**Kick-off: automatic belling machine for PVC pressure pipe**

We install and maintain pipe extrusion lines, and our customers need a machine at the end of the line. It takes each cut pipe, warms one end, forms a gasket socket on it and fits the gasket. We will build six a year ourselves and look after them in the field.

**Pipe**
- 630 mm class: outside diameters from 250 to 630 mm, lengths to 6 m, up to 500 kg a pipe.
- First tooling: 315 x 7 mm oriented PVC to ISO 16422, usually 5 m long.
- Its socket has a 317 mm bore. The gasket seat is 352 mm across and 40 mm wide, and starts 40 mm behind the mouth.
- The gasket is a plain elastic ring, 30 mm wide, which must stay replaceable on site.

**Output**
- 12 pipes an hour at 315 mm, unattended.
- At least four hours between gasket refills.

**Site**
- 400 V three-phase, 90 kW; air at 6 bar.
- Floor space 16 x 10 m, clear height 7 m.
- An ordinary hall floor: total mass below 25 t, and no special foundation to carry working forces.
- Many halls have no crane, so the machine must help with its own tool changes.
- The pipes carry drinking water. A leak must not put oil on them.
- The plant encloses the work area. Our controls must accept its door switches.

**Delivery and cost**
- Every module must travel as normal road freight, 2.55 m wide at most.
- Aim for a factory cost of 450,000 euros a machine. At six a year, tooling that serves only one part will not pay for itself.

Processes and suppliers are open. Tell me plainly where a target is missed or still needs a test.

# The design

**What the pipe and the hour demand**

Twelve pipes an hour leave 300 s each. Heat moves slowly through PVC, at a diffusivity of about 0.1 mm²/s. A 7 mm wall heated from one side needs about 7²/0.1 = 490 s; from both sides, 3.5²/0.1 = 122 s. Both faces must therefore be heated.

The other governing loads are a 4.9 kN pipe on every handling axis, and the forming thrust. The wall's section is π x 308 x 7 = 6,770 mm². At an assumed warm yield of 20 MPa it crumples at 135 kN, so I rate the forming axis at 160 kN.

**1. Move the pipe past fixed stations**

One lane with tools changing places in front of it would be narrower. But preheating, soaking and cooling at about two minutes each take six minutes in series. I set five lanes side by side: infeed, hot-air oven, contact oven, forming and outfeed. Several pipes are then in work at once.

One shuttle serves the first four lanes. Its three transfers and returns cover 10.8 m at 220 mm/s, 49 s, plus six 200 mm lift strokes at 47 mm/s, 26 s. That leaves 225 s for the process.

**2. Set the bench to the pipe, not the heads**

A larger pipe lying in a V has a higher centre. Raising the tools would put their thrust through a height adjustment. Instead the tools' axes stay at 1,270 mm and the bench moves, from 168 mm down to 35 mm up. A 630 mm pipe needs 157.5/cos 15° = 163 mm on the bench and 168 mm on the steeper outfeed belt.

Eight bought 20 kN columns carry the bench. Its 5 t and four pipes weigh 69 kN, against 160 kN; the share of the most heavily loaded column is still to be worked out. Six more carry the conveyor.

**3. Two ovens that reach both faces**

The hot-air oven blows around the pipe and draws the air back through its bore. A hold-down with driven wheels turns the pipe there.

In the contact oven a 298 mm aluminium plug enters the 301 mm bore, and four heated shoes close on the outside. Half a metre of pipe weighs 4.7 kg. Warming it by 80 K takes 0.38 MJ, or 27 s of the 13.9 kW installed, so the wall sets the time, not the heaters.

**4. Keep the clamp force off the floor**

Hydraulics would be compact, but a leak would reach the pipe. The clamps use electric roller-screw cylinders: 120 kN above, and two of 50 kN below.

The clamp stands 1.755 m ahead of the first posts, which gives 120 x 1.755 = 211 kN m. The two 152 mm sills alone would see 432 MPa, above the yield of S355. With a 305 mm girder welded on each, the stress is 136 MPa, and the loop closes inside the frame. The forming thrust bends the same section further, and every pipe loads the welds again, so the combined stress and the fatigue life must be worked out before release.

A spring-set lock of 30 kN holds the raised half if power or air fails.

The 400 mm rubber-lined shells press at 100,000/(315 x 400) = 0.8 MPa. Two faces at a friction of 0.8 hold 160 kN. That equals the rated thrust and leaves no reserve: unless trials form the socket with less, the lower cylinders must be stronger. Whether the 7 mm wall buckles inward under such pressure has to be calculated first.

**5. Push low, but guide wide**

A 580 N m geared servo turns an 80 x 20 ball screw: 2π x 580/0.02 = 182 kN, about 160 kN after losses. The screw lies 839 mm below the mandrel, so the thrust tips the carriage with 134 kN m. Blocks 800 mm apart on two rails take 84 kN each, against a rating of 140 kN.

**6. A groove that lets the mandrel out**

Forming the socket over a gasket would avoid a moving mandrel, but it would trap the ring. The groove is therefore formed empty, and the mandrel must shrink by more than its 17.5 mm depth.

Six equal segments would jam against each other on the way in. I use six segments and six keys on inclined pins. A 100 mm stroke draws the segments in by 100 tan 11° = 19.4 mm and the keys by 40.4 mm, which makes room. A collar shapes the mouth, then strips the socket once the segments are sunk. Four air lances cool it.

Body, former and nose are chromed 42CrMo4; the segments are of the same steel, coated with nickel and PTFE so that they run without oil.

**7. Fold a 352 mm ring through a 317 mm bore**

A finger dents the wetted ring, two side jaws close it to a 314 mm barrel, and a plunger carries it to the groove. There a roller on a swinging arm presses out the fold. Chute, barrel and ring plate form one cassette for each pipe size.

A four-armed carousel holds 4 x 16 = 64 rings, enough for 5.3 h.

**8. Handling torques at 500 kg**

| Axis | Needed | Available |
|---|---|---|
| Shuttle lift | about 6.5 kN with its frame | 16 kN; jacks 25 kN each |
| Shuttle traverse | 0.5 kN for about 1 t at 0.5 m/s² | 3.6 kN |
| Infeed arms | 4.9 x 0.41 = 2.0 kN m, plus about 0.2 for the arms | 2.6 kN m |
| Ejectors, at the start | 4.9 x 0.37 = 1.8 kN m | 2 x 4.41 x 0.276 = 2.4 kN m from the main pair |
| Outfeed belt | about 124 N m at a friction of 0.3 | 120 N m rated, 200 N m peak |

One size of worm gearmotor drives ten axes, or nine once the outfeed belt has a larger one, which saves spares and cost.

**Making six a year**

- **Frames:** sawn tube and laser-cut plate in S235, with S355 for the sills, girders, pedestals and front posts that carry the clamp's force. Castings would need patterns. Members are straight, with square or 45° ends.
- **Rail strips and bush seats:** welded on first, then ground in line, because welding moves them. The strips carry 0.4 mm for grinding.
- **Covers, troughs and oven cases:** laser-cut and bent, with open flanges that the brake can reach.
- **Mandrel, collar and bronze bushes:** turned. Segments, clamp adapters and jaw pads are milled.
- **Clamp and shoe shells:** rolled aluminium 5052 with welded ribs.
- **Bought:** motors, cylinders, columns, rails, screws, bearings, heaters, controls, hoist and mesh guards.

**Leads that follow the moving frames**

Floor ducts run from the cabinet to the frames. Energy chains serve the shuttle, gantry and hoist; the bench and conveyor have hanging loops. Two safety contactors cut the drives and heaters, and the stop circuit has terminals for the plant's doors.

**Assembly and service**

1. Anchor the ducts and set the hot-air oven on its bed.
2. Fit the two heads with clamps, rails and screws, then with the carriages, their tools already on them; set the heads down and level them.
3. Set the track beams on their columns and mount the shuttle.
4. Lower the three bench modules over it; screw and dowel them together.
5. Add shafts, covers, infeed and cradles, then hold-down, gantry, feed belt, inserter and conveyor.
6. Add crane, fence, panel and cabinet, and lay the cables.

For a size change, four M16 screws and two dowels locate the mandrel, and M12 screws hold the clamp liners. A 1 t hoist on a hand-slewed jib lifts the tools.

**Check against the brief**

| Target | Verdict |
|---|---|
| 250 to 630 mm pipe | Missed above about 540 mm: the ejected end would brush the open lower clamp, which needs some 50 mm more stroke. Above about 400 mm, a pipe carried at the shuttle's 120 mm lift would also strike the heads' sensor bars, and above about 500 mm the raised hold-down wheels and feed belt, so the controls carry it lower; above about 550 mm that is not enough, and the sensor bars must be shortened too. A 630 mm pipe must rise 54 mm to cross the roller cradles, while the hold-down wheels leave it 57 mm and the feed belt 61 mm, so both must hang higher, the wheels with a longer stroke. Only the 315 mm tooling is designed, and the lane guard passes 400 mm, so larger pipes need a wider one, its distance from moving parts to be worked out |
| 6 m length | Met: the tail lies 145 mm inside the pusher's reach |
| 500 kg | Met on the lifting axes; the outfeed belt runs above its continuous torque, so it must have a larger gearmotor; it still needs a test, as does the feed belt's grip on so heavy a pipe |
| Socket and gasket seat | Tool sizes match; shrinkage and folding to be tested, and also the socket's strength to ISO 16422, because heat relaxes the pipe's orientation |
| 12 pipes an hour | To be tested, also for running unattended; 225 s remain for the process |
| Four hours of gaskets | Met: 5.3 h |
| 90 kW | To be tested: about 107 kW is connected, so the controls keep large drives from running together; which loads may coincide is yet to be worked out |
| 6 bar air | Cylinders are rated at 6 bar; cooling flow to be tested |
| 16 x 10 m, 7 m high | Met: 14.0 x 8.5 m with supply leads and jib swing, 6.4 m high |
| Below 25 t | Met on estimates of 19 to 22 t; to be weighed |
| No working force in the foundation | Met for the clamps, by the closed frame; the crane's tipping load on the floor anchors is to be tested. The two heads must be bolted together so that both resist it, and the pull left on the anchors worked out before the first lift |
| No oil leak | Partly met: there are no hydraulics, but gearmotors run above the pipes, so they are bought with food-grade oil. They also need drip trays. Greased parts stand above the pipe too, such as the upper clamps' roller screws and rod bushes and the guides of the hold-down and feed belt, and must have food-grade grease. The hold-down's gearmotor runs only 9 mm above a 315 mm pipe, so it must sit higher and drive its wheels by a belt to make room for a tray. Oil on the mandrel's segments would reach the socket, so they run dry on their coating, its wear to be tested. The operating plate that moves them still slides bare on its steel tie rod, where it would need oil, so it must have the same coating |
| Own tool changes | Partly met: the hoist reaches the tools through the open tops of the heads, once the leads that cross there are moved aside, but the mandrel must first slide forward until its push rods are clear, and no support for that is included. Once the cooling chamber is off, a cradle on the forming bed must carry it until the hoist has its weight; its strength is to be worked out |
| Plant door switches | Terminals provided; circuit to be tested |
| 2.55 m freight | Bench modules met at 2.52 m; the contact head misses at 2.83 m, because the oven's overhead frame is welded to it. That frame and the hold-down's arm must be bolted on instead, which leaves the head 1.54 m wide. With clamps shut and feet off, both heads still stand 3.4 m high, so they need a low-bed trailer to stay within 4 m on the road; whether you accept that as normal freight is an open question to you |
| 450,000 euros | Not costed, so the parts list must be priced before release; served by tube frames, shared gearmotors, bought columns and the hand-slewed jib |

The clamp's grip is the weak spot to test first, also because the closed upper half hangs on rods that reach almost 1 m below their bushes and will flex under the thrust, by an amount that must be calculated before the rods are ordered. The forming servo could peak at 224 kN, so its drive's current is limited to the 160 kN that the lining holds. The thrust for larger pipes is also still open.

The model that follows doesn't yet have the joint between the two heads, the bolted joints of the oven's overhead frame and the hold-down's arm, the shorter sensor bars, the lower clamp's longer stroke, the higher hold-down and feed belt, the wider lane guard, the drip trays with the hold-down's belt drive, the operating plate's coating, the outfeed belt's larger gearmotor, the food-grade grease above the pipe, or the mandrel's cradle. I will not release it until all of them are made.

design.py (build123d, millimetres) builds the pieces and their assembly, and ends with product, the parts list, where each made piece names the folder of its shop programs. Part 1 of 8:

FILE: design.py
"""Automatic belling machine of the 630 mm class, tooled for 315 mm PVC pipe. Bench and conveyor stand on lifting columns, which bring each size to the tools' axes.

x runs across the bench, y along the pipe toward the head, z up. The origin is on the floor under the face of the middle clamp.
Plates are drawn lying on z = 0, and bars, tubes and turned pieces along z.
"""
import math
from contextlib import contextmanager
from functools import cache
from types import SimpleNamespace as Sizes

from build123d import *


T2, T3, T5, T6, T8, T10, T13, T16, T19, T25, T32, T38, T51 = 1.9, 3.04, 4.76, 6.35, 7.94, 9.53, 12.7, 15.88, 19.05, 25.4, 31.75, 38.1, 50.8
W50, W75, W100, W125, W150, W200, W250, W300, W350 = 50.8, 76.2, 101.6, 127, 152.4, 203.2, 254, 304.8, 355.6


def box_section(w, h, wall):
    return {"type": "box", "w": w, "h": h, "wall": wall, "r": math.ceil(1.5 * wall)}


def round_section(d):
    return {"type": "round", "d": d}


def tube_section(d, wall):
    return {"type": "tube", "d": d, "wall": wall}


def flat_section(w, h):
    return {"type": "rect", "w": w, "h": h}


COVER_SCREW = TAPPED_WALL = 5  # covers are screwed straight to tubes whose wall is one diameter thick
BOX_50, BOX_75, BOX_100 = box_section(W50, W50, 3), box_section(W75, W75, 3), box_section(W100, W100, T5)
BOX_125, BOX_150, BOX_150_HEAVY = box_section(W125, W125, T6), box_section(W150, W150, T5), box_section(W150, W150, T10)
BOX_50X100, BOX_75X200, BOX_100X200 = box_section(W50, W100, TAPPED_WALL), box_section(W75, W200, 3), box_section(W100, W200, T5)
BOX_100_LIGHT, HOUSING_TUBE, END_POST_TUBE = box_section(W100, W100, 3), box_section(W200, W100, 4), box_section(W100, W200, 3)
CLEAR = {5: 5.5, 6: 6.6, 8: 9, 10: 11, 12: 13.5, 14: 15.5, 16: 17.5, 20: 22, 24: 25}  # clearance holes, ISO 273
PITCH = {5: 0.8, 6: 1, 8: 1.25, 10: 1.5, 12: 1.75, 14: 2, 16: 2, 20: 2.5, 24: 3, 50: 1.5, 60: 2}
CORE = {5: 4.2, 6: 5, 8: 6.8, 10: 8.5, 12: 10.2, 16: 14, 20: 17.5, 24: 21}  # tap drills
OVER = Rot(180, 0, 0)
FIT, GRIND = 0.02, 0.4  # a dowel's hole is reamed this much under or over its size; what is ground off a seat after welding

# Layout
PIPE_D, PIPE_WALL, PIPE_L, PIPE_END = 315, 7, 5000, 1450  # pipe to ISO 16422; y of the end that is belled
AXIS_Z = 1270
INFEED_X, OVEN_X, CONTACT_X, FORMING_X, OUTFEED_X = 2500, 1350, 0, -1560, -3100  # the five lanes, in the pipe's order
BASE_TOP = 300  # top of the beams that stand on the feet
BASE_Z = BASE_TOP - W150 / 2
UP, DOWN, LEFT, RIGHT, NEAR, FAR = (0, 0, 1), (0, 0, -1), (-1, 0, 0), (1, 0, 0), (0, -1, 0), (0, 1, 0)
SIDES = (-1, 1)
CENTRE = [(0, 0)]
LOW = (Align.CENTER, Align.CENTER, Align.MIN)
FLIP = Rot(0, 180, 0)

STEEL, SHEET, STAINLESS, ALUMINIUM = "mild steel S235", "steel DC01", "stainless steel 304", "aluminium 6061-T6"
STRONG, SHAFT, ALLOY, BRONZE, ACETAL = "structural steel S355", "steel C45", "alloy steel 42CrMo4", "phosphor bronze", "acetal (POM)"
WHITE, GREY, YELLOW, BLUE, PALE = "#e6e7e5 paint", "#a4a8aa paint", "#f2c014 paint", "#1f7fe0 paint", "#b5c4c8 paint"
DARK, GREEN, ROLLED_ALUMINIUM, HARD_ANODISED = "#2a2c30 paint", "#4f9f4a paint", "aluminium 5052-H32", "black anodised aluminium"
PIECES = {}


def title(make):
    return make.__name__[len("make_"):].replace("_", " ").capitalize()


def made(material, finish, **more):
    """Enters a made piece in the parts list."""
    def enter(make):
        PIECES[title(make)] = {"folder": make.__name__[len("make_"):], "material": material, "finish": finish, **more}
        return cache(make)
    return enter


def bought(name, material, finish, kilograms, threads=(), **more):
    """Enters a bought piece in the parts list."""
    def enter(make):
        PIECES[title(make)] = {"bought": name, "material": material, "finish": finish, "grams": round(1000 * kilograms), "threads": list(threads), **more}
        return cache(make)
    return enter


def threads(points, d, depth, on=Location(), male=False, pitch=None):
    """A bought piece's threads, from the face that `on` lies in."""
    return [{"male": male, "d": d, "pitch": pitch or PITCH[d], "from": rounded((on * Pos(*p)).position), "to": rounded((on * Pos(*p, -depth)).position)} for p in points]


def rounded(vector, digits=4):
    return [round(v, digits) + 0.0 for v in vector]


# ---------------------------------------------------------------- Work planes and features

def near(x=0, y=0, z=0):
    """Own z toward the viewer, own y up."""
    return Pos(x, y, z) * Plane.XZ.location


def far(x=0, y=0, z=0):
    return near(x, y, z) * FLIP


def right(x=0, y=0, z=0):
    """Own z to the right, own y up."""
    return Pos(x, y, z) * Plane.YZ.location


def left(x=0, y=0, z=0):
    return right(x, y, z) * FLIP


def top(x=0, y=0, z=0):
    return Pos(x, y, z)


def under(x=0, y=0, z=0):
    return Pos(x, y, z) * FLIP


def turn(angle):
    return Rot(0, 0, angle)


def polar(radius, angle, about=(0, 0)):
    return about[0] + radius * math.cos(math.radians(angle)), about[1] + radius * math.sin(math.radians(angle))


def corners(dx, dy, about=(0, 0)):
    return [(about[0] + i * dx / 2, about[1] + j * dy / 2) for i in SIDES for j in SIDES]


def pair(dx, about=(0, 0)):
    return [(about[0] + i * dx / 2, about[1]) for i in SIDES]


def bolt_circle(d, count, start=0, about=(0, 0)):
    return [polar(d / 2, start + 360 * k / count, about) for k in range(count)]


def moved(points, about):
    return [(about[0] + x, about[1] + y) for x, y in points]


def mirrored(half):
    """A whole outline from its right half."""
    return half + [(-x, y) for x, y in reversed(half) if x]


def stock(section, length):
    """Extrudes a stock section from z = 0."""
    with BuildSketch() as sketch:
        if section["type"] == "box":
            w, h, wall, r = (section[key] for key in ("w", "h", "wall", "r"))
            RectangleRounded(w, h, r)
            RectangleRounded(w - 2 * wall, h - 2 * wall, r - wall, mode=Mode.SUBTRACT)
        elif section["type"] == "rect":
            Rectangle(section["w"], section["h"])
        else:
            Circle(section["d"] / 2)
            if "wall" in section:
                Circle(section["d"] / 2 - section["wall"], mode=Mode.SUBTRACT)
    extrude(sketch.sketch, length)


def slab(w, h, thickness, about=(0, 0), r=0, on=Location(), mode=Mode.ADD):
    """Extrudes a rectangle with corners of radius r."""
    with BuildSketch(Plane(on)) as sketch:
        with Locations(about):
            RectangleRounded(w, h, r) if r else Rectangle(w, h)
    extrude(sketch.sketch, thickness, mode=mode)


def disc(d, thickness, bore=0, about=(0, 0), on=Location(), mode=Mode.ADD):
    """Extrudes a circle or a ring."""
    with BuildSketch(Plane(on)) as sketch:
        with Locations(about):
            Circle(d / 2)
            if bore:
                Circle(bore / 2, mode=Mode.SUBTRACT)
    extrude(sketch.sketch, thickness, mode=mode)


def outline(points, thickness, r=0, on=Location(), mode=Mode.ADD):
    """Extrudes a polygon with corners of radius r."""
    with BuildSketch(Plane(on)) as sketch:
        Polygon(*points, align=None)
        if r:
            fillet(sketch.vertices(), r)
    extrude(sketch.sketch, thickness, dir=Plane(on).z_dir, mode=mode)


def turned(points):
    """Revolves a polygon of (radius, z) about z."""
    with BuildSketch(Plane.XZ) as sketch:
        Polygon(*points, align=None)
    revolve(sketch.sketch, Axis.Z)


def folded(profile, thickness, length):
    """Extrudes a bent sheet both ways along z. The metal lies left of the profile; the inside radius is the thickness, rounded up."""
    points = [Vector(*p) for p in profile]
    normals = [Vector(0, 0, 1).cross(b - a).normalized() for a, b in zip(points, points[1:])]
    meets = list(zip([normals[0], *normals], [*normals, normals[-1]]))
    backs = [p + (a + b) * (thickness / (1 + a.dot(b))) for p, (a, b) in zip(points, meets)]
    with BuildSketch() as sketch:
        Polygon(*[(p.X, p.Y) for p in points + backs[::-1]], align=None)
        for front, back, (a, b) in list(zip(points, backs, meets))[1:-1]:
            inner, outer = (back, front) if a.cross(b).Z > 0 else (front, back)
            fillet(sketch.vertices().sort_by_distance(inner)[0], math.ceil(thickness))
            fillet(sketch.vertices().sort_by_distance(outer)[0], math.ceil(thickness) + thickness)
    extrude(sketch.sketch, length / 2, both=True)


def holes(points, d, on=Location(), depth=None):
    """Plain holes into the face that `on` lies in; without a depth, through all."""
    with Locations(*[on * Pos(*p) for p in points]):
        Hole(d / 2, depth)


def drilled_out(points, d, depth, core, run_on, on):
    """Blind holes that are opened out from a drill, which runs on and leaves its point."""
    r, floor = core / 2, -depth - run_on
    with BuildPart() as tool:
        turned([(0, 0), (0, floor - 0.6 * r), *[(r, floor)] * bool(run_on), (r, -depth), (d / 2, -depth), (d / 2, 0)])
    with Locations(*[on * Pos(*p) for p in points]):
        add(tool.part, mode=Mode.SUBTRACT)


def tapped(points, d, depth, on=Location(), pitch=None):
    """Blind threads at their major diameter."""
    drilled_out(points, d, depth, d - pitch if pitch else CORE[d], 0.4 * d, on)


def reamed(points, d, depth, on=Location()):
    drilled_out(points, d, depth, round(d - (0.2 if d <= 13 else 0.5), 1), 0, on)


def sector(inner, thickness, angle, length):
    """Extrudes part of a shell, which lies evenly about +y."""
    with BuildSketch() as sketch:
        Circle(inner + thickness)
        Circle(inner, mode=Mode.SUBTRACT)
        Polygon((0, 0), *[polar(3 * inner, 90 + k * angle / 2) for k in (-1, 0, 1)], align=None, mode=Mode.INTERSECT)
    extrude(sketch.sketch, length)


def wall_holes(section, side, points, d):
    """Holes through one wall of a tube, at (across, along). The side is that of a tube lying with its own y up."""
    w, h = section["w"] / 2, section["h"] / 2
    faces = {UP: lambda a, z: far(a, h, z), DOWN: lambda a, z: near(a, -h, z), RIGHT: lambda a, z: right(w, a, z), LEFT: lambda a, z: left(-w, a, z)}
    with Locations(*[faces[side](*p) for p in points]):
        Hole(d / 2, section["wall"] + 2)


def slots(points, length, width, on=Location(), angle=0):
    with BuildSketch(Plane(on)) as sketch:
        with Locations(*points):
            SlotOverall(length, width, rotation=angle)
    extrude(sketch.sketch, T19, both=True, mode=Mode.SUBTRACT)


def notch(width, way, about=(0, 0)):
    """A round-ended opening that runs out to the plate's edge, `way` degrees from x."""
    with BuildSketch() as sketch:
        SlotCenterPoint(polar(W350, way, about), about, width)
    extrude(sketch.sketch, T51, mode=Mode.SUBTRACT)


def socket(on):
    """The keyed socket that takes a lead's plug."""
    disc(26, 12, 18, on=on)
    slab(4, 6, 12, (0, 11), on=on, mode=Mode.SUBTRACT)


def mitre(section, z, keep):
    """Cuts a tube's end at 45 degrees, so that its own -y side reaches z; keep is 1 at the start and -1 at the end."""
    split(bisect_by=Plane((0, -section["h"] / 2, z), z_dir=(0, -1, keep)))


def member(section, length, *drilled, mitres=()):
    """A sawn length of stock. Each of `drilled` is (side, points, d); mitres names the ends, 0 and 1."""
    with BuildPart() as part:
        stock(section, length)
        for end in mitres:
            mitre(section, end * length, 1 - 2 * end)
        for side, points, d in drilled:
            wall_holes(section, side, points, d)
    return part.part


def plate(w, h, thickness, *drilled, r=0, about=(0, 0)):
    """A rectangular plate. Each of `drilled` is (points, d)."""
    with BuildPart() as part:
        slab(w, h, thickness, about, r)
        for points, d in drilled:
            holes(points, d)
    return part.part


def ring(d, bore, thickness, *drilled):
    """A round plate or shell. Each of `drilled` is (points, d)."""
    with BuildPart() as part:
        disc(d, thickness, bore)
        for points, size in drilled:
            holes(points, size)
    return part.part


# ---------------------------------------------------------------- Placing: copies, bodies, joins and steps of assembly

PLACES, BODIES, JOINS, ANCHORED = {}, {"frame": []}, [], []
JOINTS, STOPS, LOOPS, COUPLES, DRIVES, CABLES = [], [], [], [], [], []
STEPS = [[]]  # the order of assembly, and that of each group which is being built aside
SEAMS = []  # the members of the weldment that is being built
TERMINALS, AIR_PORTS = {}, []  # where a cable or air line meets each drive; both ports of each cylinder


def copy_of(name, place, body):
    PLACES.setdefault(name, []).append(place)
    BODIES.setdefault(body, []).append(f"{name}-{len(PLACES[name])}")
    return BODIES[body][-1]


def copies(name, piece):
    return [place * piece for place in PLACES[name]]


def axis_of(place, way=UP):
    return rounded((place * Pos(*way)).position - place.position, 11)


def step(names, way, travel):
    """way is the direction that the copies come from, or a list of moves from their place outward."""
    STEPS[-1].append({"put": names, **({"path": way} if isinstance(way[0], tuple) else {"from": way, "travel": travel})})


def fit(make, *places, body="frame", way=UP, travel=300, join=None):
    """Places copies of a piece, one a step. join is (another copy, the kind of join)."""
    for place in places:
        name = copy_of(title(make), place, body)
        step([name], way, travel)
        if join:
            JOINS.append([name, *join])
    return name


def fit_unit(parts, place, way, travel=300):
    """Places the parts of one bought unit in one step; parts are (piece, body) or (piece, body, shift)."""
    names = [copy_of(title(make), place * (shift[0] if shift else Location()), body) for make, body, *shift in parts]
    step(names, way, travel)
    return names


@contextmanager
def group(name, way=UP, travel=1000):
    """What is fitted inside is built aside, and then put in as one."""
    STEPS.append([])
    SEAMS.clear()
    yield
    steps = STEPS.pop()
    STEPS[-1].append({"group": name, "steps": steps})
    step(["@" + name], way, travel)


def weld(make, *places, body="frame", way=UP, mitred=(), clear_of=(), lap=4):
    """Places members of a weldment, each fillet welded to those that it butts against; to the pieces named in `mitred`, at a mitre only;
    not to those in `clear_of`, which it only grazes."""
    for place in places:
        name, solid = fit(make, place, body=body, way=way), place * make()
        box = solid.bounding_box()
        for other, other_solid, other_box in SEAMS:
            laps = sorted(min(a, b) - max(c, d) for a, b, c, d in zip(box.max, other_box.max, box.min, other_box.min))
            if laps[0] > (4 if other.startswith(mitred) else -0.3) and laps[1] > lap and not other.startswith(clear_of) and solid.distance_to(other_solid) < 0.3:
                JOINS.append([name, other, "weld"])
        SEAMS.append((name, solid, box))
    return name


def screws(kind, d, length, place, points=CENTRE, body="frame", then=()):
    """Drives screws at points of the face that `place` lies in; `then` lists the moves by which they are brought there."""
    name = f"{kind} M{d}x{length}"
    PIECES[name] = {"bought": f"{SCREW_STANDARDS[kind]} M{d}x{length}"}
    step([copy_of(name, place * Pos(*p), body) for p in points], [tuple((length + 2) * v for v in axis_of(place)), *then] if then else axis_of(place), length + 5)


def joint(name, kind, on, place, span=None, **more):
    """A hinge about, or a slide along, the z of a place; the body that it moves has its name."""
    JOINTS.append({"name": name, "type": kind, "on": on, "moves": name, "at": rounded(place.position), "axis": axis_of(place), **({"range": list(span)} if span else {}), **more})


def drive(name, by, rated, peak, speed, brake=True):
    DRIVES.append({"joint": name, "by": by, "rated": rated, "peak": peak, "speed": speed, "brake": brake})


# ---------------------------------------------------------------- Standard screws: cap screws 12.9, hexagon bolts 10.9, all but the covers' set with thread locker

CAP, HEX, BUTTON, SUNK, GRUB = "Cap screw", "Hex bolt", "Button screw", "Countersunk screw", "Set screw"
SCREW_STANDARDS = {CAP: "ISO4762", HEX: "ISO4017", BUTTON: "ISO7380", SUNK: "ISO10642", GRUB: "ISO4026"}
CAP_HEADS = {5: (8.5, 4), 6: (10, 5), 8: (13, 6), 10: (16, 8), 12: (18, 10), 14: (21, 12), 16: (24, 14), 20: (30, 17)}  # across, key
HEX_HEADS = {10: (16, 6.4), 12: (18, 7.5), 16: (24, 10), 20: (30, 12.5), 24: (36, 15)}  # across flats, height
SUNK_HEAD = 2.24  # times d, ISO 10642
DOWEL = (16, 60)  # ISO 2338


def hexagon(flats, height, z=0, mode=Mode.ADD):
    with BuildSketch(Plane.XY.offset(z)) as sketch:
        RegularPolygon(flats / 2, 6, major_radius=False)
    extrude(sketch.sketch, height, mode=mode)


def make_cap_screw(d, length):
    with BuildPart() as part:
        disc(d, -length)
        disc(CAP_HEADS[d][0], d)
        hexagon(CAP_HEADS[d][1], -d / 2, d, Mode.SUBTRACT)
    return part.part


def make_hex_bolt(d, length):
    with BuildPart() as part:
        disc(d, -length)
        hexagon(*HEX_HEADS[d])
    return part.part


def make_button_screw(d, length):
    with BuildPart() as part:
        turned([(0, -length), (d / 2, -length), (d / 2, 0), (0.875 * d, 0), (0.8 * d, 0.22 * d), (0.42 * d, 0.55 * d), (0, 0.55 * d)])
        hexagon(0.65 * d, -0.35 * d, 0.55 * d, Mode.SUBTRACT)
    return part.part


def make_countersunk_screw(d, length):
    with BuildPart() as part:
        turned([(0, -length), (d / 2, -length), (d / 2, (1 - SUNK_HEAD) * d / 2), (SUNK_HEAD * d / 2, 0), (0, 0)])
        hexagon(0.625 * d, -0.4 * d, 0, Mode.SUBTRACT)
    return part.part


def make_set_screw(d, length):
    with BuildPart() as part:
        disc(d, -length)
        hexagon(d / 2, -0.4 * d, 0, Mode.SUBTRACT)
    return part.part


def make_dowel(d, length):
    return ring(d, 0, length)


def dowels(place, points, into, body="frame", then=()):
    """Presses dowels into some copies until their ends lie in the face of `place`."""
    d, length = DOWEL
    PIECES[f"Dowel {d}x{length}"] = {"bought": f"ISO2338 {d}x{length}"}
    names = [copy_of(f"Dowel {d}x{length}", place * Pos(*p, -length), body) for p in points]
    step(names, [tuple((length + 2) * v for v in axis_of(place)), *then] if then else axis_of(place), length + 5)
    JOINS.extend([name, other, "press"] for name in names for other in into)


# ---------------------------------------------------------------- Feet

LEG_Z = BASE_TOP - W150
PAD_Z = LEG_Z - T25
FOOT_STUD = 170


@bought("machine levelling foot M24, base 140, anchored, 5 t", "steel", "zinc steel", 2.4, threads(CENTRE, 24, 120, top(z=FOOT_STUD), male=True))
def make_levelling_foot():
    with BuildPart() as part:
        turned([(0, 0), (70, 0), (70, 10), (25, 30), (12, 30), (12, FOOT_STUD), (0, FOOT_STUD)])
        hexagon(36, 20, 30)
        hexagon(36, -12, PAD_Z)  # lock nut
        holes(pair(108), CLEAR[12])
    return part.part


@made(STEEL, WHITE)
def make_foot_pad():
    return plate(110, 110, T25, (CENTRE, 24), r=10)


def feet(points, make_pad=make_foot_pad):
    """Welds a pad under each point of a frame and screws a foot into it."""
    weld(make_pad, *[top(x, y, PAD_Z) for x, y in points], way=DOWN)
    ANCHORED.extend(fit(make_levelling_foot, top(x, y), way=DOWN) for x, y in points)


# ---------------------------------------------------------------- Tapped seats, welded on where a tube's wall is too thin for a thread

SEAT_W, SEAT_T = 50, T16


@made(STEEL, WHITE)
def make_screw_seat():
    return plate(SEAT_W, SEAT_W, SEAT_T, (CENTRE, 10), r=6)


def earth_stud(name, place, then=()):
    """A frame's own screw for the lug of its earth lead"""
    weld(make_screw_seat, place, way=axis_of(place))
    screws(HEX, 10, 12, place * top(z=SEAT_T), then=then)
    TERMINALS[name + " earth"] = "frame", place * top(z=SEAT_T + HEX_HEADS[10][1])


LENS_Z = 45


@bought("diffuse photocell 24 V with background suppression, on a foot", "zinc", "black plastic", 0.2)
def make_photocell():  # it looks along its own y
    with BuildPart() as part:
        slab(44, 56, 6, (0, -6), 4)
        slab(30, 20, 56, (0, -24), 3)
        disc(16, 3, on=far(0, -14, LENS_Z))
        holes(CENTRE, CLEAR[10])
    return part.part


def photocell(name, seat, then=()):
    fit(make_photocell, seat * top(z=SEAT_T), way=[tuple(axis_of(seat, (0, 0, 20))), *then] if then else axis_of(seat))
    screws(CAP, 10, 20, seat * top(z=SEAT_T + 6), then=then)
    TERMINALS[name + " photocell"] = "frame", seat * top(0, -24, SEAT_T + 56)


# ---------------------------------------------------------------- Pillow blocks

BIG_SHAFT, SMALL_SHAFT, BEARING_PAD = 50.8, 25.4, (228, 64)
UCP211 = Sizes(name="pillow block UCP211-32, shaft 50.8", bore=BIG_SHAFT, height=63.5, foot=(219, 60, 23), bolts=pair(171), hole=20, bolt=(16, 40), hub=123, body=44, rim=70, grub=10, grub_z=30)
UCP205 = Sizes(name="pillow block UCP205-16, shaft 25.4", bore=SMALL_SHAFT, height=36.5, foot=(140, 38, 15), bolts=pair(105), hole=13, bolt=(10, 25), hub=69, body=26, rim=36, grub=6, grub_z=18)


def bearing_race(d, width, mode=Mode.ADD):
    """An inner ring's outside with its row of balls, drawn as a ridge."""
    Cylinder(d / 2, width, mode=mode)
    Cylinder(d / 2 + 5, 10 + 0.1 * (mode == Mode.SUBTRACT), mode=mode)


def block_housing(s):
    sole = far(y=-s.height)
    with BuildPart() as part:
        Cylinder(s.hub / 2, s.body)
        outline(mirrored([(s.hub / 2 + 4, -s.height), (s.hub / 2, 0)]), s.body, on=top(z=-s.body / 2))
        slab(*s.foot, r=12, on=sole)
        holes(s.bolts, s.hole, sole)
        bearing_race(s.rim + 0.1, s.body, Mode.SUBTRACT)
    return part.part


def block_ring(s):
    with BuildPart() as part:
        bearing_race(s.rim, s.body)
        disc(s.rim, s.grub_z + 0.8 * s.grub)
        holes(CENTRE, s.bore)
        holes(CENTRE, s.grub, far(0, s.rim / 2, s.grub_z), s.rim / 2)
    return part.part


def grub_thread(s):
    return threads(CENTRE, s.grub, (s.rim - s.bore) / 2, far(0, s.rim / 2, s.grub_z))


@bought(UCP211.name, "cast iron", DARK, 3)
def make_pillow_block():
    return block_housing(UCP211)


@bought(UCP211.name, "bearing steel", "ground steel", 0.7, grub_thread(UCP211))
def make_pillow_block_ring():
    return block_ring(UCP211)


@bought(UCP205.name, "cast iron", DARK, 0.7)
def make_small_pillow_block():
    return block_housing(UCP205)


@bought(UCP205.name, "bearing steel", "ground steel", 0.13, grub_thread(UCP205))
def make_small_pillow_block_ring():
    return block_ring(UCP205)


UCP211.parts, UCP205.parts = (make_pillow_block, make_pillow_block_ring), (make_small_pillow_block, make_small_pillow_block_ring)


@made(STEEL, WHITE)
def make_bearing_pad():
    return plate(*BEARING_PAD, T19, (UCP211.bolts, 16), r=6)


@made(STEEL, WHITE)
def make_small_bearing_pad():
    return plate(146, 44, T13, (UCP205.bolts, 10), r=6)


def slide_on_bearing(s, place, body, way, on="frame"):
    fit_unit(zip(s.parts, (on, body)), place, way)
    screws(GRUB, s.grub, s.grub, place * far(0, s.bore / 2 + s.grub, s.grub_z), body=body)


def bolt_bearings(s, places, on="frame", then=()):
    for place in places:
        screws(CAP, *s.bolt, place * far(y=s.foot[2] - s.height), s.bolts, on, then)


# ---------------------------------------------------------------- Lifting columns: flange on z = 0

# The tools' axes are fixed. Bench and conveyor are set to the pipe's radius: 163 and 168 down for 630 mm pipe, 34 and 35 up for 250 mm.
BENCH, CONVEYOR, HEIGHT_RANGE = "bench height", "conveyor height", (-168, 35)
COLUMN = Sizes(name="lifting column 20 kN, stroke 203, self-locking spindle, 400 V 0.37 kW gear motor with encoder and bus drive, anchored foot",
               square=110, ends=(180, 540), reach=78, ram=70, slider=(90, 265, 80), motor=(100, 150), force=20000, speed=5)
COLUMN_Z = BASE_TOP - W125 / 2
COLUMN_FLOOR = far(0, -COLUMN_Z, COLUMN.reach)
COLUMN_SOCKET = top(0, 490 - COLUMN_Z, COLUMN.reach + COLUMN.square / 2)
COLUMN_SOCKETS = {BENCH: [], CONVEYOR: []}


@bought(COLUMN.name, "aluminium", GREY, 14)
def make_lifting_column():
    (low, high), (d, z, length) = COLUMN.ends, COLUMN.slider
    with BuildPart() as part:
        slab(*BEARING_PAD, COLUMN.reach - COLUMN.square / 2, r=6)
        slab(COLUMN.square, COLUMN.square, high - low, r=10, on=COLUMN_FLOOR * top(z=low))
        disc(*COLUMN.motor, on=COLUMN_FLOOR * top(z=high))
        disc(COLUMN.ram + 0.1, z, on=COLUMN_FLOOR, mode=Mode.SUBTRACT)
        disc(d + 0.1, length + HEIGHT_RANGE[1] - HEIGHT_RANGE[0], on=COLUMN_FLOOR * top(z=z - HEIGHT_RANGE[1]), mode=Mode.SUBTRACT)
        socket(COLUMN_SOCKET)
        holes(UCP211.bolts, CLEAR[16])
    return part.part


@bought(COLUMN.name, "steel", "chrome", 7)
def make_lifting_column_ram():
    d, z, length = COLUMN.slider
    with BuildPart() as part:
        slab(200, 120, 10, r=12)
        disc(COLUMN.ram, z)
        disc(d, length, on=top(z=z))
        holes(corners(160, 80), CLEAR[12])
    return part.part


def lifting_columns(body, seats):
    """Welds a pad to each seat of a frame, and screws a column to it."""
    for seat in seats:
        weld(make_bearing_pad, seat, way=axis_of(seat))
    for place in [seat * top(z=T19) for seat in seats]:
        ANCHORED.append(fit_unit([(make_lifting_column, body), (make_lifting_column_ram, "frame", COLUMN_FLOOR)], place, axis_of(place))[1])
        screws(CAP, 16, 40, place * top(z=COLUMN.reach - COLUMN.square / 2), UCP211.bolts, then=[axis_of(place, (0, 0, 150))])
        COLUMN_SOCKETS[body].append(place * COLUMN_SOCKET)


@contextmanager
def on_columns(name):
    """The frame that is built inside stands on lifting columns, which run in step: it is a body of its own, and carries its joints and terminals."""
    first_copy, first_joint, first_column, terminals = len(BODIES["frame"]), len(JOINTS), len(PLACES.get("Lifting column", [])), set(TERMINALS)
    yield
    BODIES[name] += [copy for copy in BODIES["frame"][first_copy:] if copy not in ANCHORED]
    BODIES["frame"][first_copy:] = [copy for copy in BODIES["frame"][first_copy:] if copy in ANCHORED]
    for carried in JOINTS[first_joint:]:
        carried["on"] = name if carried["on"] == "frame" else carried["on"]
    TERMINALS.update({key: (name, place) for key, (body, place) in TERMINALS.items() if body == "frame" and key not in terminals})
    joint(name, "slide", "frame", PLACES["Lifting column"][first_column] * COLUMN_FLOOR * top(z=COLUMN.slider[1]), HEIGHT_RANGE)
    JOINTS.insert(first_joint, JOINTS.pop())
    force = COLUMN.force * len(COLUMN_SOCKETS[name])
    drive(name, [f"Lifting column-{first_column + 1}", f"Lifting column ram-{first_column + 1}"], force, force, COLUMN.speed)


# ---------------------------------------------------------------- Gearmotors: flange on z = 0, hollow shaft along z, motor along y

def clamp_collar(bore, screw, count=1):
    """The sizes of a slit collar and of the screws that draw it shut."""
    return Sizes(bore=bore, screw=(screw, {10: 25, 12: 30, 16: 40}[screw]), length=2.5 * screw * count, seat=far(bore / 2 + screw + 1, screw), points=[(0, 2.5 * screw * (k + 0.5)) for k in range(count)])


SMALL_COLLAR, BIG_COLLAR = clamp_collar(SMALL_SHAFT, 10), clamp_collar(BIG_SHAFT, 16, 2)
WORM = Sizes(name="worm gear motor size 63, 400 V 1.1 kW, 20:1, 70 rpm, 120 N m, food-grade oil, brake, absolute multi-turn encoder, hollow shaft with clamp collar",
             box=144, depth=130, offset=45, motor=(140, 290), hub=45, collar=SMALL_COLLAR, bolts=corners(68, 68), bolt=8, torque=120, speed=420)
BEVEL = Sizes(name="helical-bevel gear motor size 87, 400 V 1.5 kW, 270:1, 5.2 rpm, 2600 N m, brake, absolute multi-turn encoder, hollow shaft with clamp collar",
              box=320, depth=240, offset=0, motor=(190, 380), hub=85, collar=BIG_COLLAR, bolts=corners(200, 200), bolt=16, torque=2600, speed=31)
WORM_L = WORM.depth + 1 + SMALL_COLLAR.length


def motor_seat(s):
    return far(s.offset, s.box / 2, s.motor[0] / 2 + 5)


def motor_socket(s):
    return motor_seat(s) * top(0, s.motor[0] / 2 + 22, 150)


def gearmotor_case(s):
    d, length = s.motor
    with BuildPart() as part:
        slab(s.box, s.box, s.depth, r=20)
        disc(0.6 * d, 60, on=motor_seat(s) * top(z=-35))
        with BuildSketch(Plane(motor_seat(s)).offset(25)):  # finned stator
            Circle(d / 2 - 9)
            with PolarLocations(d / 2 - 8, 18):
                Rectangle(14, 4)
        extrude(amount=0.6 * length)
        disc(d, 0.4 * length, on=motor_seat(s) * top(z=25 + 0.6 * length))  # brake and fan cowl
        slab(90, 60, 100, (0, d / 2 + 10), 8, motor_seat(s) * top(z=50))  # terminal box
        socket(motor_socket(s))
        holes(CENTRE, s.hub + 0.1)
        with Locations((0, 0, s.depth / 2)):
            bearing_race(s.hub + 0.1, 20, Mode.SUBTRACT)
        holes(s.bolts, s.bolt, under(), 2.5 * s.bolt)
    return part.part


def slit_collar(c, on):
    d, length = c.screw
    disc(c.bore + 5 * d, c.length, on=on)
    slab(c.bore + 5 * d, 3, c.length, (c.bore / 2 + 2.5 * d, 0), on=on, mode=Mode.SUBTRACT)
    for about in c.points:
        disc(CAP_HEADS[d][0] + 2, 60, about=about, on=on * c.seat, mode=Mode.SUBTRACT)
    holes(c.points, CLEAR[d], on * c.seat, d)
    holes(c.points, d, on * c.seat, length + 3)


def pinch_thread(c, on):
    d, length = c.screw
    return threads(c.points, d, length - d + 1.5, on * c.seat * top(z=-d - 1.5))


def pinch(collar, shaft, c, on, body, then=()):
    screws(CAP, *c.screw, on * c.seat, c.points, body, [axis_of(on * c.seat, (0, 0, 50)), *then])
    JOINS.append([collar, shaft, "clamp"])


def gearmotor_hub(s):
    with BuildPart() as part:
        disc(s.hub, s.depth, on=top(z=1))
        slit_collar(s.collar, top(z=s.depth + 1))
        with Locations((0, 0, s.depth / 2)):
            bearing_race(s.hub, 20)
        holes(CENTRE, s.collar.bore)
    return part.part


@bought(WORM.name, "aluminium", GREY, 21, threads(WORM.bolts, 8, 20, under()))
def make_worm_gearmotor():
    return gearmotor_case(WORM)


@bought(WORM.name, "steel", "bright steel", 2, pinch_thread(WORM.collar, top(z=WORM.depth + 1)))
def make_worm_gearmotor_output():
    return gearmotor_hub(WORM)


@bought(BEVEL.name, "cast iron", GREY, 108, threads(BEVEL.bolts, 16, 40, under()))
def make_bevel_gearmotor():
    return gearmotor_case(BEVEL)


@bought(BEVEL.name, "steel", "bright steel", 13, pinch_thread(BEVEL.collar, top(z=BEVEL.depth + 1)))
def make_bevel_gearmotor_output():
    return gearmotor_hub(BEVEL)


WORM.parts, BEVEL.parts = (make_worm_gearmotor, make_worm_gearmotor_output), (make_bevel_gearmotor, make_bevel_gearmotor_output)
MOTOR_PLATE = (160, 200)  # its shaft lies 60 from the open edge
MOTOR_PLATE_FOOT = 140


@made(STEEL, WHITE)
def make_motor_plate():
    with BuildPart() as part:
        slab(*MOTOR_PLATE, T19, (0, MOTOR_PLATE[1] / 2 - MOTOR_PLATE_FOOT))
        notch(30, 90)
        holes(WORM.bolts, CLEAR[8])
    return part.part


def slide_on_gearmotor(s, place, body, shaft=None, on="frame", way=None):
    names = fit_unit(zip(s.parts, (on, body)), place, way or axis_of(place), 700 if way else 300)
    TERMINALS[body] = on, place * motor_socket(s)
    if shaft:
        pinch(names[1], shaft, s.collar, place * top(z=s.depth + 1), body, [axis_of(place, (0, 0, 80)), axis_of(place, (0, 700, 0))])
    return names


def bolt_gearmotor(s, place, on="frame"):
    screws(CAP, s.bolt, {8: 35, 16: 40}[s.bolt], place * under(z=-T19), s.bolts, on)


# ---------------------------------------------------------------- Profile rails and racks: along x, on a bright strip whose underside is z = 0

RAIL_35 = Sizes(name="profile rail and carriages 35, long flanged, 60 kN", w=34, h=29, top=48, block=(140, 100), bolts=corners(62, 82), bolt=10, screw=(8, 25), head=(14, 12),
                pitch=160, strip=flat_section(T38, T13), seat=T13 - GRIND, stop=(96, 42))  # every second hole of the rail
RAIL_55 = Sizes(name="profile rail and carriages 55, long flanged, 140 kN", w=53, h=44, top=70, block=(200, 140), bolts=corners(95, 116), bolt=14, screw=(14, 40), head=(23, 20),
                pitch=120, strip=flat_section(W75, T19), seat=T19 - GRIND, stop=(128, 62))
LONG_RAIL, OVEN_RAIL, BED_RAIL = 4640, 1940, 2220  # the shuttle can pass its last lanes by 23, the forming carriage its full depth by 13
RACK_SET = "rack and pinion set, module 3, 20 teeth, hardened and ground"
RACK_PITCH_LINE, RACK_BACK = 26, 9  # from the back of the 29 x 29 rack to its pitch line, and to its screws
PINION_D, PINION_Z = 60, (-64, -34)  # rack and pinion are drawn to their pitch line and pitch circle
PINION_OFFSET = RACK_PITCH_LINE - RACK_BACK + PINION_D / 2 + 0.1
RACK_RUN_ON = 20  # two teeth of the rack lie beyond its pinion when the slide is on its buffer
STOP_LAND, RUN_OUT = 40, 3  # a block's end seal passes the rail's end by the run-out before it meets the buffer
BUFFER_PAD, SWITCH_REACH, SWITCH_TAIL, SWITCH_PITCH = (60, 40, 15), 25, 40, 1  # the limit switch trips 10 before the buffer
SWITCH_D, SWITCH_GAP, BLOCK_BODY = 6.5, 1, 0.68  # it senses the side of the block's body, which has this share of the flange's width


def rail_holes(s, length):
    count = int((length - 40) // s.pitch)
    return [((k - count / 2) * s.pitch, 0) for k in range(count + 1)]


def rail_section(s, length, play=0, mode=Mode.ADD):
    w, waist = s.w / 2 + play, 0.37 * s.w + play
    outline(mirrored([(w, 0), (w, 0.45 * s.h), (waist, 0.58 * s.h), (waist, 0.68 * s.h), (w, 0.8 * s.h), (w, s.h + play)]), length, on=right(-length / 2), mode=mode)


def rail(s, length, rack=False):
    with BuildPart() as part:
        if rack:
            slab(length, RACK_PITCH_LINE, s.h, (0, RACK_PITCH_LINE / 2 - RACK_BACK))
        else:
            rail_section(s, length)
        with Locations(*[(x, y, s.h) for x, y in rail_holes(s, length)]):
            CounterBoreHole(CLEAR[s.screw[0]] / 2, s.head[0] / 2, s.head[1])
    return part.part


def rail_block(s):
    length, width = s.block
    with BuildPart() as part:
        slab(length, BLOCK_BODY * width, 0.8 * s.top, on=top(z=0.16 * s.top))
        slab(0.76 * length, width, -0.4 * s.top, on=top(z=s.top))
        rail_section(s, length, 0.05, Mode.SUBTRACT)
        holes(s.bolts, s.bolt, top(z=s.top), 0.4 * s.top)
    return part.part


def rail_strip(s, length):
    with BuildPart() as part:
        slab(s.strip["w"], s.seat, length + 2 * STOP_LAND, (0, -GRIND / 2))
        holes([(0, x) for x, _ in rail_holes(s, length)], s.screw[0], far(z=length / 2 + STOP_LAND))
    return part.part


@bought(RAIL_35.name, "bearing steel", "ground steel", 29)
def make_long_rail():
    return rail(RAIL_35, LONG_RAIL)


@bought(RAIL_35.name, "bearing steel", "ground steel", 12)
def make_oven_rail():
    return rail(RAIL_35, OVEN_RAIL)


@bought(RAIL_35.name, "bearing steel", "ground steel", 2.1, threads(RAIL_35.bolts, 10, 19, top(z=RAIL_35.top)))
def make_rail_block():
    return rail_block(RAIL_35)


@bought(RAIL_55.name, "bearing steel", "ground steel", 33)
def make_bed_rail():
    return rail(RAIL_55, BED_RAIL)


@bought(RAIL_55.name, "bearing steel", "ground steel", 6, threads(RAIL_55.bolts, RAIL_55.bolt, 28, top(z=RAIL_55.top)))
def make_bed_rail_block():
    return rail_block(RAIL_55)


RAIL_35.make_block, RAIL_55.make_block = make_rail_block, make_bed_rail_block


@bought(RACK_SET, "steel", "blackened steel", 28)
def make_long_rack():
    return rail(RAIL_35, LONG_RAIL, rack=True)


@bought(RACK_SET, "steel", "blackened steel", 12)
def make_oven_rack():
    return rail(RAIL_35, OVEN_RAIL, rack=True)


@bought(RACK_SET, "steel", "blackened steel", 1.4)
def make_pinion():
    with BuildPart() as part:
        disc(PINION_D, PINION_Z[1] - PINION_Z[0], on=top(z=PINION_Z[0]))
        disc(SMALL_SHAFT, WORM_L - PINION_Z[1], on=top(z=PINION_Z[1]))
    return part.part


@made(STEEL, WHITE)
def make_long_strip():
    return rail_strip(RAIL_35, LONG_RAIL)


@made(STEEL, WHITE)
def make_oven_strip():
    return rail_strip(RAIL_35, OVEN_RAIL)


@made(STEEL, WHITE)
def make_bed_strip():
    return rail_strip(RAIL_55, BED_RAIL)


def pad_centre(s):
    return 0, (s.stop[1] - BUFFER_PAD[1]) / 2


def switch_centre(s):
    return (BLOCK_BODY * s.block[1] + SWITCH_D) / 2 + SWITCH_GAP, -6


def end_stop(s):
    return plate(*s.stop, T19, ([pad_centre(s)], 6), ([switch_centre(s)], 8))


@bought("buffer pad 60 x 40 x 15 on a steel insert", "rubber NBR", "black rubber", 0.07)
def make_buffer_pad():
    with BuildPart() as part:
        slab(*BUFFER_PAD, r=4)
        with Locations((0, 0, BUFFER_PAD[2])):
            CounterBoreHole(CLEAR[6] / 2, 6, BUFFER_PAD[2] - 3)
    return part.part


@bought("inductive limit switch M8 x 1, side sensing, range 2 mm, 24 V, with lock nut", "stainless steel", "stainless steel", 0.03, threads(CENTRE, 8, T19, top(z=T19), male=True, pitch=SWITCH_PITCH))
def make_limit_switch():
    with BuildPart() as part:
        disc(8, SWITCH_TAIL)
        disc(SWITCH_D, -SWITCH_REACH)
        hexagon(13, 4, T19)
    return part.part


@made(STEEL, WHITE)
def make_rail_stop():
    return end_stop(RAIL_35)


@made(STEEL, WHITE)
def make_bed_stop():
    return end_stop(RAIL_55)


def stop_places(s, length, place):
    return [place * face(end * (length / 2 + RUN_OUT + BUFFER_PAD[2] + 0.2), 0, s.seat + s.stop[1] / 2) for end, face in zip(SIDES, (left, right))]


def weld_strip(make, s, length, place, stop=None):
    """Welds a rail's strip down, with a stop at each end. The strips of one frame are then ground level and tapped in line."""
    weld(make, place * right(-length / 2 - STOP_LAND, 0, s.strip["h"] / 2), way=axis_of(place))
    if stop:
        weld(stop, *stop_places(s, length, place), way=axis_of(place))


def dress_stop(s, place, switch, way_out):
    """Gives a stop its buffer and, on the first rail of an axis, its limit switch."""
    seat = place * under(*pad_centre(s))
    pad = fit(make_buffer_pad, seat, way=way_out)
    screws(CAP, 6, 16, seat * top(z=3), then=way_out)
    if switch not in TERMINALS:
        fit(make_limit_switch, place * top(*switch_centre(s)), way=[tuple(axis_of(place, (0, 0, 46))), *way_out])
        TERMINALS[switch] = "frame", place * top(*switch_centre(s), SWITCH_TAIL)
    return pad


def rail_range(s, length, blocks):
    return [end * ((length - s.block[0]) / 2 + RUN_OUT) - x for end, x in zip(SIDES, blocks)]


def rack_shift(motor):
    """A long rack lies this far along from its rails, toward the side of the slide that carries the pinion."""
    return top(rail_range(RAIL_35, LONG_RAIL, [x for x, _ in pair(TROLLEY_BLOCKS)])[1] + motor[0] + RACK_RUN_ON - LONG_RAIL / 2)


def lay_rail(make, s, length, place, body=None, blocks=(), then=()):
    """Screws a rail with its blocks, or a rack, onto its strip."""
    seat, way_out = place * top(z=s.seat), list(then) or [tuple(axis_of(place, (0, 0, 300)))]
    stops = [dress_stop(s, stop, f"{body} limit {k + 1}", way_out) for k, stop in enumerate(stop_places(s, length, place)) if body]
    first, *others = fit_unit([(make, "frame"), *((s.make_block, body, top(x)) for x in blocks)], seat, axis_of(place))
    covered = {p: block for p in rail_holes(s, length) for x, block in zip(blocks, others) if abs(p[0] - x) < (s.block[0] + s.head[0]) / 2}
    screws(CAP, *s.screw, seat * top(z=s.h - s.head[1]), [p for p in rail_holes(s, length) if p not in covered], then=then)
    for p, block in covered.items():  # the block is pushed aside for these
        screws(CAP, *s.screw, seat * top(z=s.h - s.head[1]), [p], then=then)
        STEPS[-1][-1]["aside"] = {block: axis_of(place, (-math.copysign(s.block[0] + 40, p[0]), 0, 0))}
    for end, block, stop in zip(rail_range(s, length, blocks), others, stops):
        STOPS.append({"joint": body, "at": end, "between": [block, stop]})
    return first


def bolt_blocks(s, place, blocks, thickness, body, then=()):
    for x in blocks:
        screws(CAP, s.bolt, {10: 35, 14: 40}[s.bolt], place * top(x, 0, s.seat + s.top + thickness), s.bolts, body, then)


def rack_drive(name, place, rack, sense, way=None, then=()):
    """A gearmotor with its pinion on a trolley's plate."""
    # The pinion meshes in the gap between that plate and the beam, which cover it from both sides.
    spindle = name + " pinion"
    motor = slide_on_gearmotor(WORM, place, spindle, on=name, way=way)
    bolt_gearmotor(WORM, place, name)
    pinion = fit(make_pinion, place, body=spindle, way=axis_of(place, DOWN))
    pinch(motor[1], pinion, WORM.collar, place * top(z=WORM.depth + 1), spindle, then)
    joint(spindle, "hinge", name, place)
    COUPLES.append({"follows": spindle, "drive": name, "ratio": sense * 360 / (math.pi * PINION_D), "between": [pinion, rack], "unit": True})
    drive(name, motor, 3600, 6000, 220)


# ---------------------------------------------------------------- Air cylinders, ISO 15552: front face on z = 0, rod toward +z and drawn in

AIR_100 = dict(bore=100, square=114, caps=138, bolts=corners(89, 89), bolt=10, collar=55, rod=25, shoulder=51, tip=20, thread=40, nut=(30, 10), reach=61, pull=4410, push=4710)
AIR_63 = dict(bore=63, square=75, caps=121, bolts=corners(56.5, 56.5), bolt=8, collar=45, rod=20, shoulder=37, tip=16, thread=32, nut=(24, 8), reach=45, pull=1680, push=1870)
SWING_AIR = Sizes(name="ISO air cylinder 100 x 125 with rear eye, rod eye, reed switches and pilot check valves, 4712 N at 6 bar", stroke=125, **AIR_100)
JAW_AIR = Sizes(name="ISO air cylinder 100 x 200 with reed switches and pilot check valves, 4712 N at 6 bar", stroke=200, **AIR_100)
LONG_AIR, FEED_AIR, MAGAZINE_AIR = (Sizes(name=f"ISO air cylinder 63 x {stroke} with reed switches and pilot check valves, 1870 N at 6 bar", stroke=stroke, **AIR_63) for stroke in (300, 400, 630))
REAR_EYE, ROD_EYE, EYE_W, PIN_D, END_CAP = 41, 77, 25, 20, 40
ROD_FINE = 1.5  # rod threads M16 x 1.5 and M20 x 1.5; the load is screwed on as far as the lock nut, whose face lies at the reach
PIN_L = EYE_W + 0.4
SWING_REAR = SWING_AIR.caps + SWING_AIR.stroke + REAR_EYE
SWING_SHUT = SWING_REAR + SWING_AIR.shoulder + ROD_EYE


def eye(z, reach):
    with BuildSketch(Plane.XZ) as sketch:
        with Locations((0, z)):
            Circle(25)
            with Locations((0, reach / 2)):
                Rectangle(34, abs(reach))
            Circle(PIN_D / 2 + 0.03, mode=Mode.SUBTRACT)
    extrude(sketch.sketch, EYE_W / 2, both=True)


def air_barrel(s, eyed=False):
    length = s.caps + s.stroke
    with BuildPart() as part:
        slab(s.square - 6, s.square - 6, -length, r=0.2 * s.square)
        for z in (-END_CAP, -length):
            slab(s.square, s.square, END_CAP, r=8, on=top(z=z))
        disc(s.collar, s.shoulder - 12)
        disc(s.bore, 2 * END_CAP - length, on=top(z=-END_CAP), mode=Mode.SUBTRACT)
        holes(CENTRE, s.rod + 0.1, depth=s.shoulder + END_CAP)
        if eyed:
            eye(-length - REAR_EYE, REAR_EYE)
        else:
            holes(s.bolts, s.bolt, depth=20)
    return part.part


def air_rod(s, eyed=False):
    piston = top(z=END_CAP - s.caps - s.stroke)
    with BuildPart() as part:
        disc(s.bore - 0.1, s.caps - 2 * END_CAP, on=piston)
        disc(s.rod, s.shoulder - piston.position.Z, on=piston)
        if eyed:
            eye(s.shoulder + ROD_EYE, -ROD_EYE)
        else:
            disc(s.tip, s.shoulder + s.thread)
            hexagon(*s.nut, s.shoulder)
    return part.part


def rod_thread(s):
    return threads(CENTRE, s.tip, s.thread - s.nut[1], top(z=s.shoulder + s.thread), male=True, pitch=ROD_FINE)


@bought(SWING_AIR.name, "aluminium", "anodised aluminium", 4.9)
def make_swing_cylinder():
    return air_barrel(SWING_AIR, eyed=True)


@bought(SWING_AIR.name, "steel", "chrome", 2.2)
def make_swing_cylinder_rod():
    return air_rod(SWING_AIR, eyed=True)


@bought(JAW_AIR.name, "aluminium", "anodised aluminium", 4.6, threads(JAW_AIR.bolts, 10, 20))
def make_jaw_cylinder():
    return air_barrel(JAW_AIR)


@bought(JAW_AIR.name, "steel", "chrome", 1.9, rod_thread(JAW_AIR))
def make_jaw_cylinder_rod():
    return air_rod(JAW_AIR)


@bought(LONG_AIR.name, "aluminium", "anodised aluminium", 2.8, threads(LONG_AIR.bolts, 8, 20))
def make_long_cylinder():
    return air_barrel(LONG_AIR)

@bought(LONG_AIR.name, "steel", "chrome", 1.2, rod_thread(LONG_AIR))
def make_long_cylinder_rod():
    return air_rod(LONG_AIR)


@bought(FEED_AIR.name, "aluminium", "anodised aluminium", 3.2, threads(FEED_AIR.bolts, 8, 20))
def make_feed_cylinder():
    return air_barrel(FEED_AIR)


@bought(FEED_AIR.name, "steel", "chrome", 1.5, rod_thread(FEED_AIR))
def make_feed_cylinder_rod():
    return air_rod(FEED_AIR)


@bought(MAGAZINE_AIR.name, "aluminium", "anodised aluminium", 5.5, threads(MAGAZINE_AIR.bolts, 8, 20))
def make_plunger_cylinder():
    return air_barrel(MAGAZINE_AIR)


@bought(MAGAZINE_AIR.name, "steel", "chrome", 3, rod_thread(MAGAZINE_AIR))
def make_plunger_cylinder_rod():
    return air_rod(MAGAZINE_AIR)


JAW_AIR.parts, LONG_AIR.parts = (make_jaw_cylinder, make_jaw_cylinder_rod), (make_long_cylinder, make_long_cylinder_rod)
FEED_AIR.parts, MAGAZINE_AIR.parts = (make_feed_cylinder, make_feed_cylinder_rod), (make_plunger_cylinder, make_plunger_cylinder_rod)


@bought("shoulder screw ISO 7379 20 x 25, M16", "steel", "blackened steel", 0.16, threads(CENTRE, 16, 18, male=True))
def make_shoulder_screw():
    with BuildPart() as part:
        turned([(0, -18), (8, -18), (8, 0), (PIN_D / 2, 0), (PIN_D / 2, PIN_L), (15, PIN_L), (15, PIN_L + 14), (0, PIN_L + 14)])
        hexagon(10, -8, PIN_L + 14, Mode.SUBTRACT)
    return part.part


def air_ports(s, name, body, place):
    rear, front = (place * far(0, s.square / 2, z) for z in (END_CAP / 2 - s.caps - s.stroke, -END_CAP / 2))
    TERMINALS[name] = body, rear
    AIR_PORTS.append((body, rear, front))


def air_drive(name, s, cylinder, speed, count=1, bar=6):
    drive(name, cylinder, count * s.pull * bar // 6, count * s.push * bar // 6, speed)


def swing_cylinder(name, lever, base, pin, y, way):
    """A cylinder between a lug's pin and a lever's, both (x, z), behind the faces at y."""
    dx, dz = pin[0] - base[0], pin[1] - base[1]
    out = math.hypot(dx, dz) - SWING_SHUT
    place = Pos(base[0], y + PIN_L / 2, base[1]) * Rot(0, math.degrees(math.atan2(dx, dz)), 0) * top(z=SWING_REAR)
    names = fit_unit([(make_swing_cylinder, name), (make_swing_cylinder_rod, name + " rod", top(z=out))], place, way)
    if base == REAR_LUG:
        build_rear_hanger()
    fit(make_shoulder_screw, far(base[0], y, base[1]), way=[(0, 230, 0), way[-1]])
    fit(make_shoulder_screw, far(pin[0], y, pin[1]), body=lever, way=[(0, 45, 0), (0, 0, 400)])
    joint(name, "hinge", "frame", far(base[0], y + PIN_L / 2, base[1]), (-20, 20))
    joint(name + " rod", "slide", name, place, (round(-out, 2), round(SWING_AIR.stroke - out, 2)))
    LOOPS.append({"between": [name + " rod", lever], "at": [pin[0], y + PIN_L / 2, pin[1]], "axis": list(FAR)})
    air_ports(SWING_AIR, name, name, place)
    return names


def flanged_cylinder(s, place, body, on="frame", then=()):
    """An air cylinder screwed to a 19 mm plate by its front face."""
    names = fit_unit(zip(s.parts, (on, body)), place, axis_of(place, DOWN), 100)
    screws(CAP, s.bolt, 35, place * top(z=T19), s.bolts, on, then)
    air_ports(s, names[0], on, place)
    return names


# ---------------------------------------------------------------- Guide rods in flanged linear bushes

GUIDE_BAR = round_section(T38)
LINEAR_CIRCLE = 80
LINEAR_BOLTS = bolt_circle(LINEAR_CIRCLE, 4, 45)


@bought("flanged linear ball bush, double length, shaft 38.1, sealed, high-load type with grooved race plates, 2 x 15 kN", "bearing steel", "bright steel", 1.9)
def make_long_linear_bush():
    with BuildPart() as part:
        slab(78, 78, 13, r=8)
        disc(60, 151)
        holes(CENTRE, GUIDE_BAR["d"] + 0.1)
        holes(LINEAR_BOLTS, CLEAR[8])
    return part.part


def guide_rod(length):
    with BuildPart() as part:
        stock(GUIDE_BAR, length)
        tapped(CENTRE, 16, 32, under())
    return part.part


@made("hardened shaft steel", "ground steel")
def make_feed_guide_rod():
    return guide_rod(FEED_AIR.stroke + 200)


def linear_seat(*points):
    """The holes that a plate has for linear bushes."""
    return (points, 42), ([p for about in points for p in moved(LINEAR_BOLTS, about)], 8)


def linear_bush(place, body="frame"):
    fit(make_long_linear_bush, place, body=body, way=axis_of(place), travel=200)
    screws(CAP, 8, 25, place * top(z=13), LINEAR_BOLTS, body)


# ---------------------------------------------------------------- Bench frame

BENCH_LEFT, BENCH_RIGHT, BENCH_NEAR, BENCH_FAR, DECK = -2370, 3200, -5730, 995, 900
BENCH_JOINT = -4004  # where the nose of the bench meets its main part
BENCH_SPLIT = (BENCH_JOINT + BENCH_FAR) / 2  # the frame travels as three bolted modules, none over 2.5 m wide
SPLICE_SCREWS, SPLICE_DOWEL, SPLICE_Z = [(18, -12), (40, 12)], [(62, 0)], (350, 830)
SIDE_X = (BENCH_LEFT + W100 / 2, BENCH_RIGHT - W100 / 2)
BEAM_Z = (BASE_TOP + W100 / 2, DECK - W100 / 2)
INNER_LEFT, INNER_RIGHT = BENCH_LEFT + W100, BENCH_RIGHT - W100
POST_FOOT, POST_L = BASE_TOP + W100, DECK - BASE_TOP - 2 * W100
FRONT_BAY, SIDE_BAY = (SIDE_X[1] - SIDE_X[0]) / 3, BENCH_JOINT - BENCH_NEAR - W100
MAIN_POSTS = [BENCH_JOINT + W100 / 2 + k * SIDE_BAY for k in range(4)]
ROWS = [-3900, -2900, -1900, -900, -400, 760]  # cross rails, each with a slot behind it; the clamps' pit lies before the last
BACK_RAIL = 950
RAIL_TOP, BEARER_TOP = 970, DECK - T3
COVER_W, COVER_L, NARROW_L, COVER_EDGE = 1486, 840, 340, 25
COVER_X = [-1522, -32, 1458]
COVER_SHIFT = 541  # from a row to the middle of the cover behind it
COVER_Y, NARROW_Y = [-5203, -4359, *(y + COVER_SHIFT for y in ROWS[:3])], -609
COVER_SCREWS = 1400
LANE_X = (2130, SIDE_X[1])
LANE_INNER = LANE_X[0] + W100 / 2
LANE_W = INNER_RIGHT - LANE_INNER
SKIRT_Z, SKIRT_SCREWS, SKIRT_INSET = 600, 240, 30
TRACK_Y, DRIVE_Y = (-3760, -400), -2150
HAND_SLOT = (130, 30)

EJECTOR = (-1930, RAIL_TOP + T19 + UCP211.height)  # the three rocking shafts, (x, z)
STOP = (BENCH_LEFT - T19 - UCP211.height, BEAM_Z[1])
INFEED_ARM = (2900, EJECTOR[1])
LUG_REACH, LUG_RISE = 70, 66  # with this rise the cylinders' stroke ends are the levers' two positions
EJECTOR_LUG, STOP_LUG = (INNER_LEFT + LUG_REACH, BEAM_Z[0] + LUG_RISE), (BENCH_LEFT - LUG_REACH, BEAM_Z[0] + LUG_RISE)
REAR_LUG = (-2080, 431)  # the rear ejector's cylinder hangs inside the forming head, at the end of its stroke
REAR_HANGER = under(REAR_LUG[0] + LUG_REACH + W100 / 2, (ROWS[-1] + BACK_RAIL) / 2, RAIL_TOP - W200 - SEAT_T)
HANGER_CLEATS = [REAR_HANGER * turn(90 * side) * top(W100 / 2) for side in SIDES]
CLEAT_SCREWS = [(35, -40), (35, 40)]
CRADLE_BOLTS = pair(480)
TROUGH_SCREWS = 556
ROLLER_Y, ROLLER_SPAN = (60, 460), 380
OUT_OF_PIT = [(0, 0, 450), (0, -2000, 0)]
PIT_FAR = ROWS[-1] - W75 / 2
PIT_NEAR = PIT_FAR - LANE_W
PIT_BEARER = PIT_NEAR - W50 / 2
STAY_L = 115
SILL, SILL_AT, SILL_STAYS = (4000, 315), top(-50, -172, BEARER_TOP + STAY_L), range(-1950, 2000, 760)  # a raised sill closes the pit as far as the clamps
SKID_BAR, SKID_BARS, SKID_SCREWS = (380, W75), pair(510, (680, -115)), pair(300)
PIT_COVER_W, PIT_COVER_X = 410, (-780, 795, 1210, 1625)
HEAD_SIDE_POST = -260  # the lower left beam stops short of the forming head, so that the bench can sink
POST_TUBE = box_section(W100, W100, TAPPED_WALL)


def bearers_of(y, length):
    return [y + side * (length / 2 - COVER_EDGE) for side in SIDES]


def stations(xs, start):
    return [(0, x - start) for x in xs]


def bolt_stations(bolts, xs, start):
    return stations([x + dx for x in xs for dx, _ in bolts], start)


@made(STEEL, WHITE)
def make_bench_side_beam():
    return member(BOX_100, BENCH_FAR - BENCH_SPLIT)


@made(STEEL, WHITE)
def make_splice_lug():
    """Two lie face to face, one screwed into the other, and are reamed together for a dowel."""
    return plate(84, 60, T13, (SPLICE_SCREWS, CLEAR[10]), ([(x, -y) for x, y in SPLICE_SCREWS], 10), (SPLICE_DOWEL, DOWEL[0] - FIT), about=(42, 0))


@made(STEEL, WHITE)
def make_bench_cleat():
    return plate(64, 130, T10, (CLEAT_SCREWS, CLEAR[10]), about=(32, 0))


@made(STEEL, WHITE)
def make_bench_nose_beam():
    return member(BOX_100_LIGHT, BENCH_JOINT - BENCH_NEAR, mitres=[1])


@made(STEEL, WHITE)
def make_bench_front_beam():
    return member(BOX_100_LIGHT, BENCH_RIGHT - BENCH_LEFT, mitres=[0, 1])


@made(STEEL, WHITE)
def make_bench_post():
    points = corners(2 * SKIRT_INSET, SKIRT_SCREWS, (0, POST_L / 2))
    return member(POST_TUBE, POST_L, (DOWN, points, COVER_SCREW), (LEFT, points[2:], COVER_SCREW))  # the second face serves at a corner


@made(STEEL, WHITE)
def make_cross_rail():
    return member(BOX_75X200, INNER_RIGHT - INNER_LEFT)


def lane_stations(start):
    return bolt_stations(pair(TROUGH_SCREWS), [INFEED_X], start)
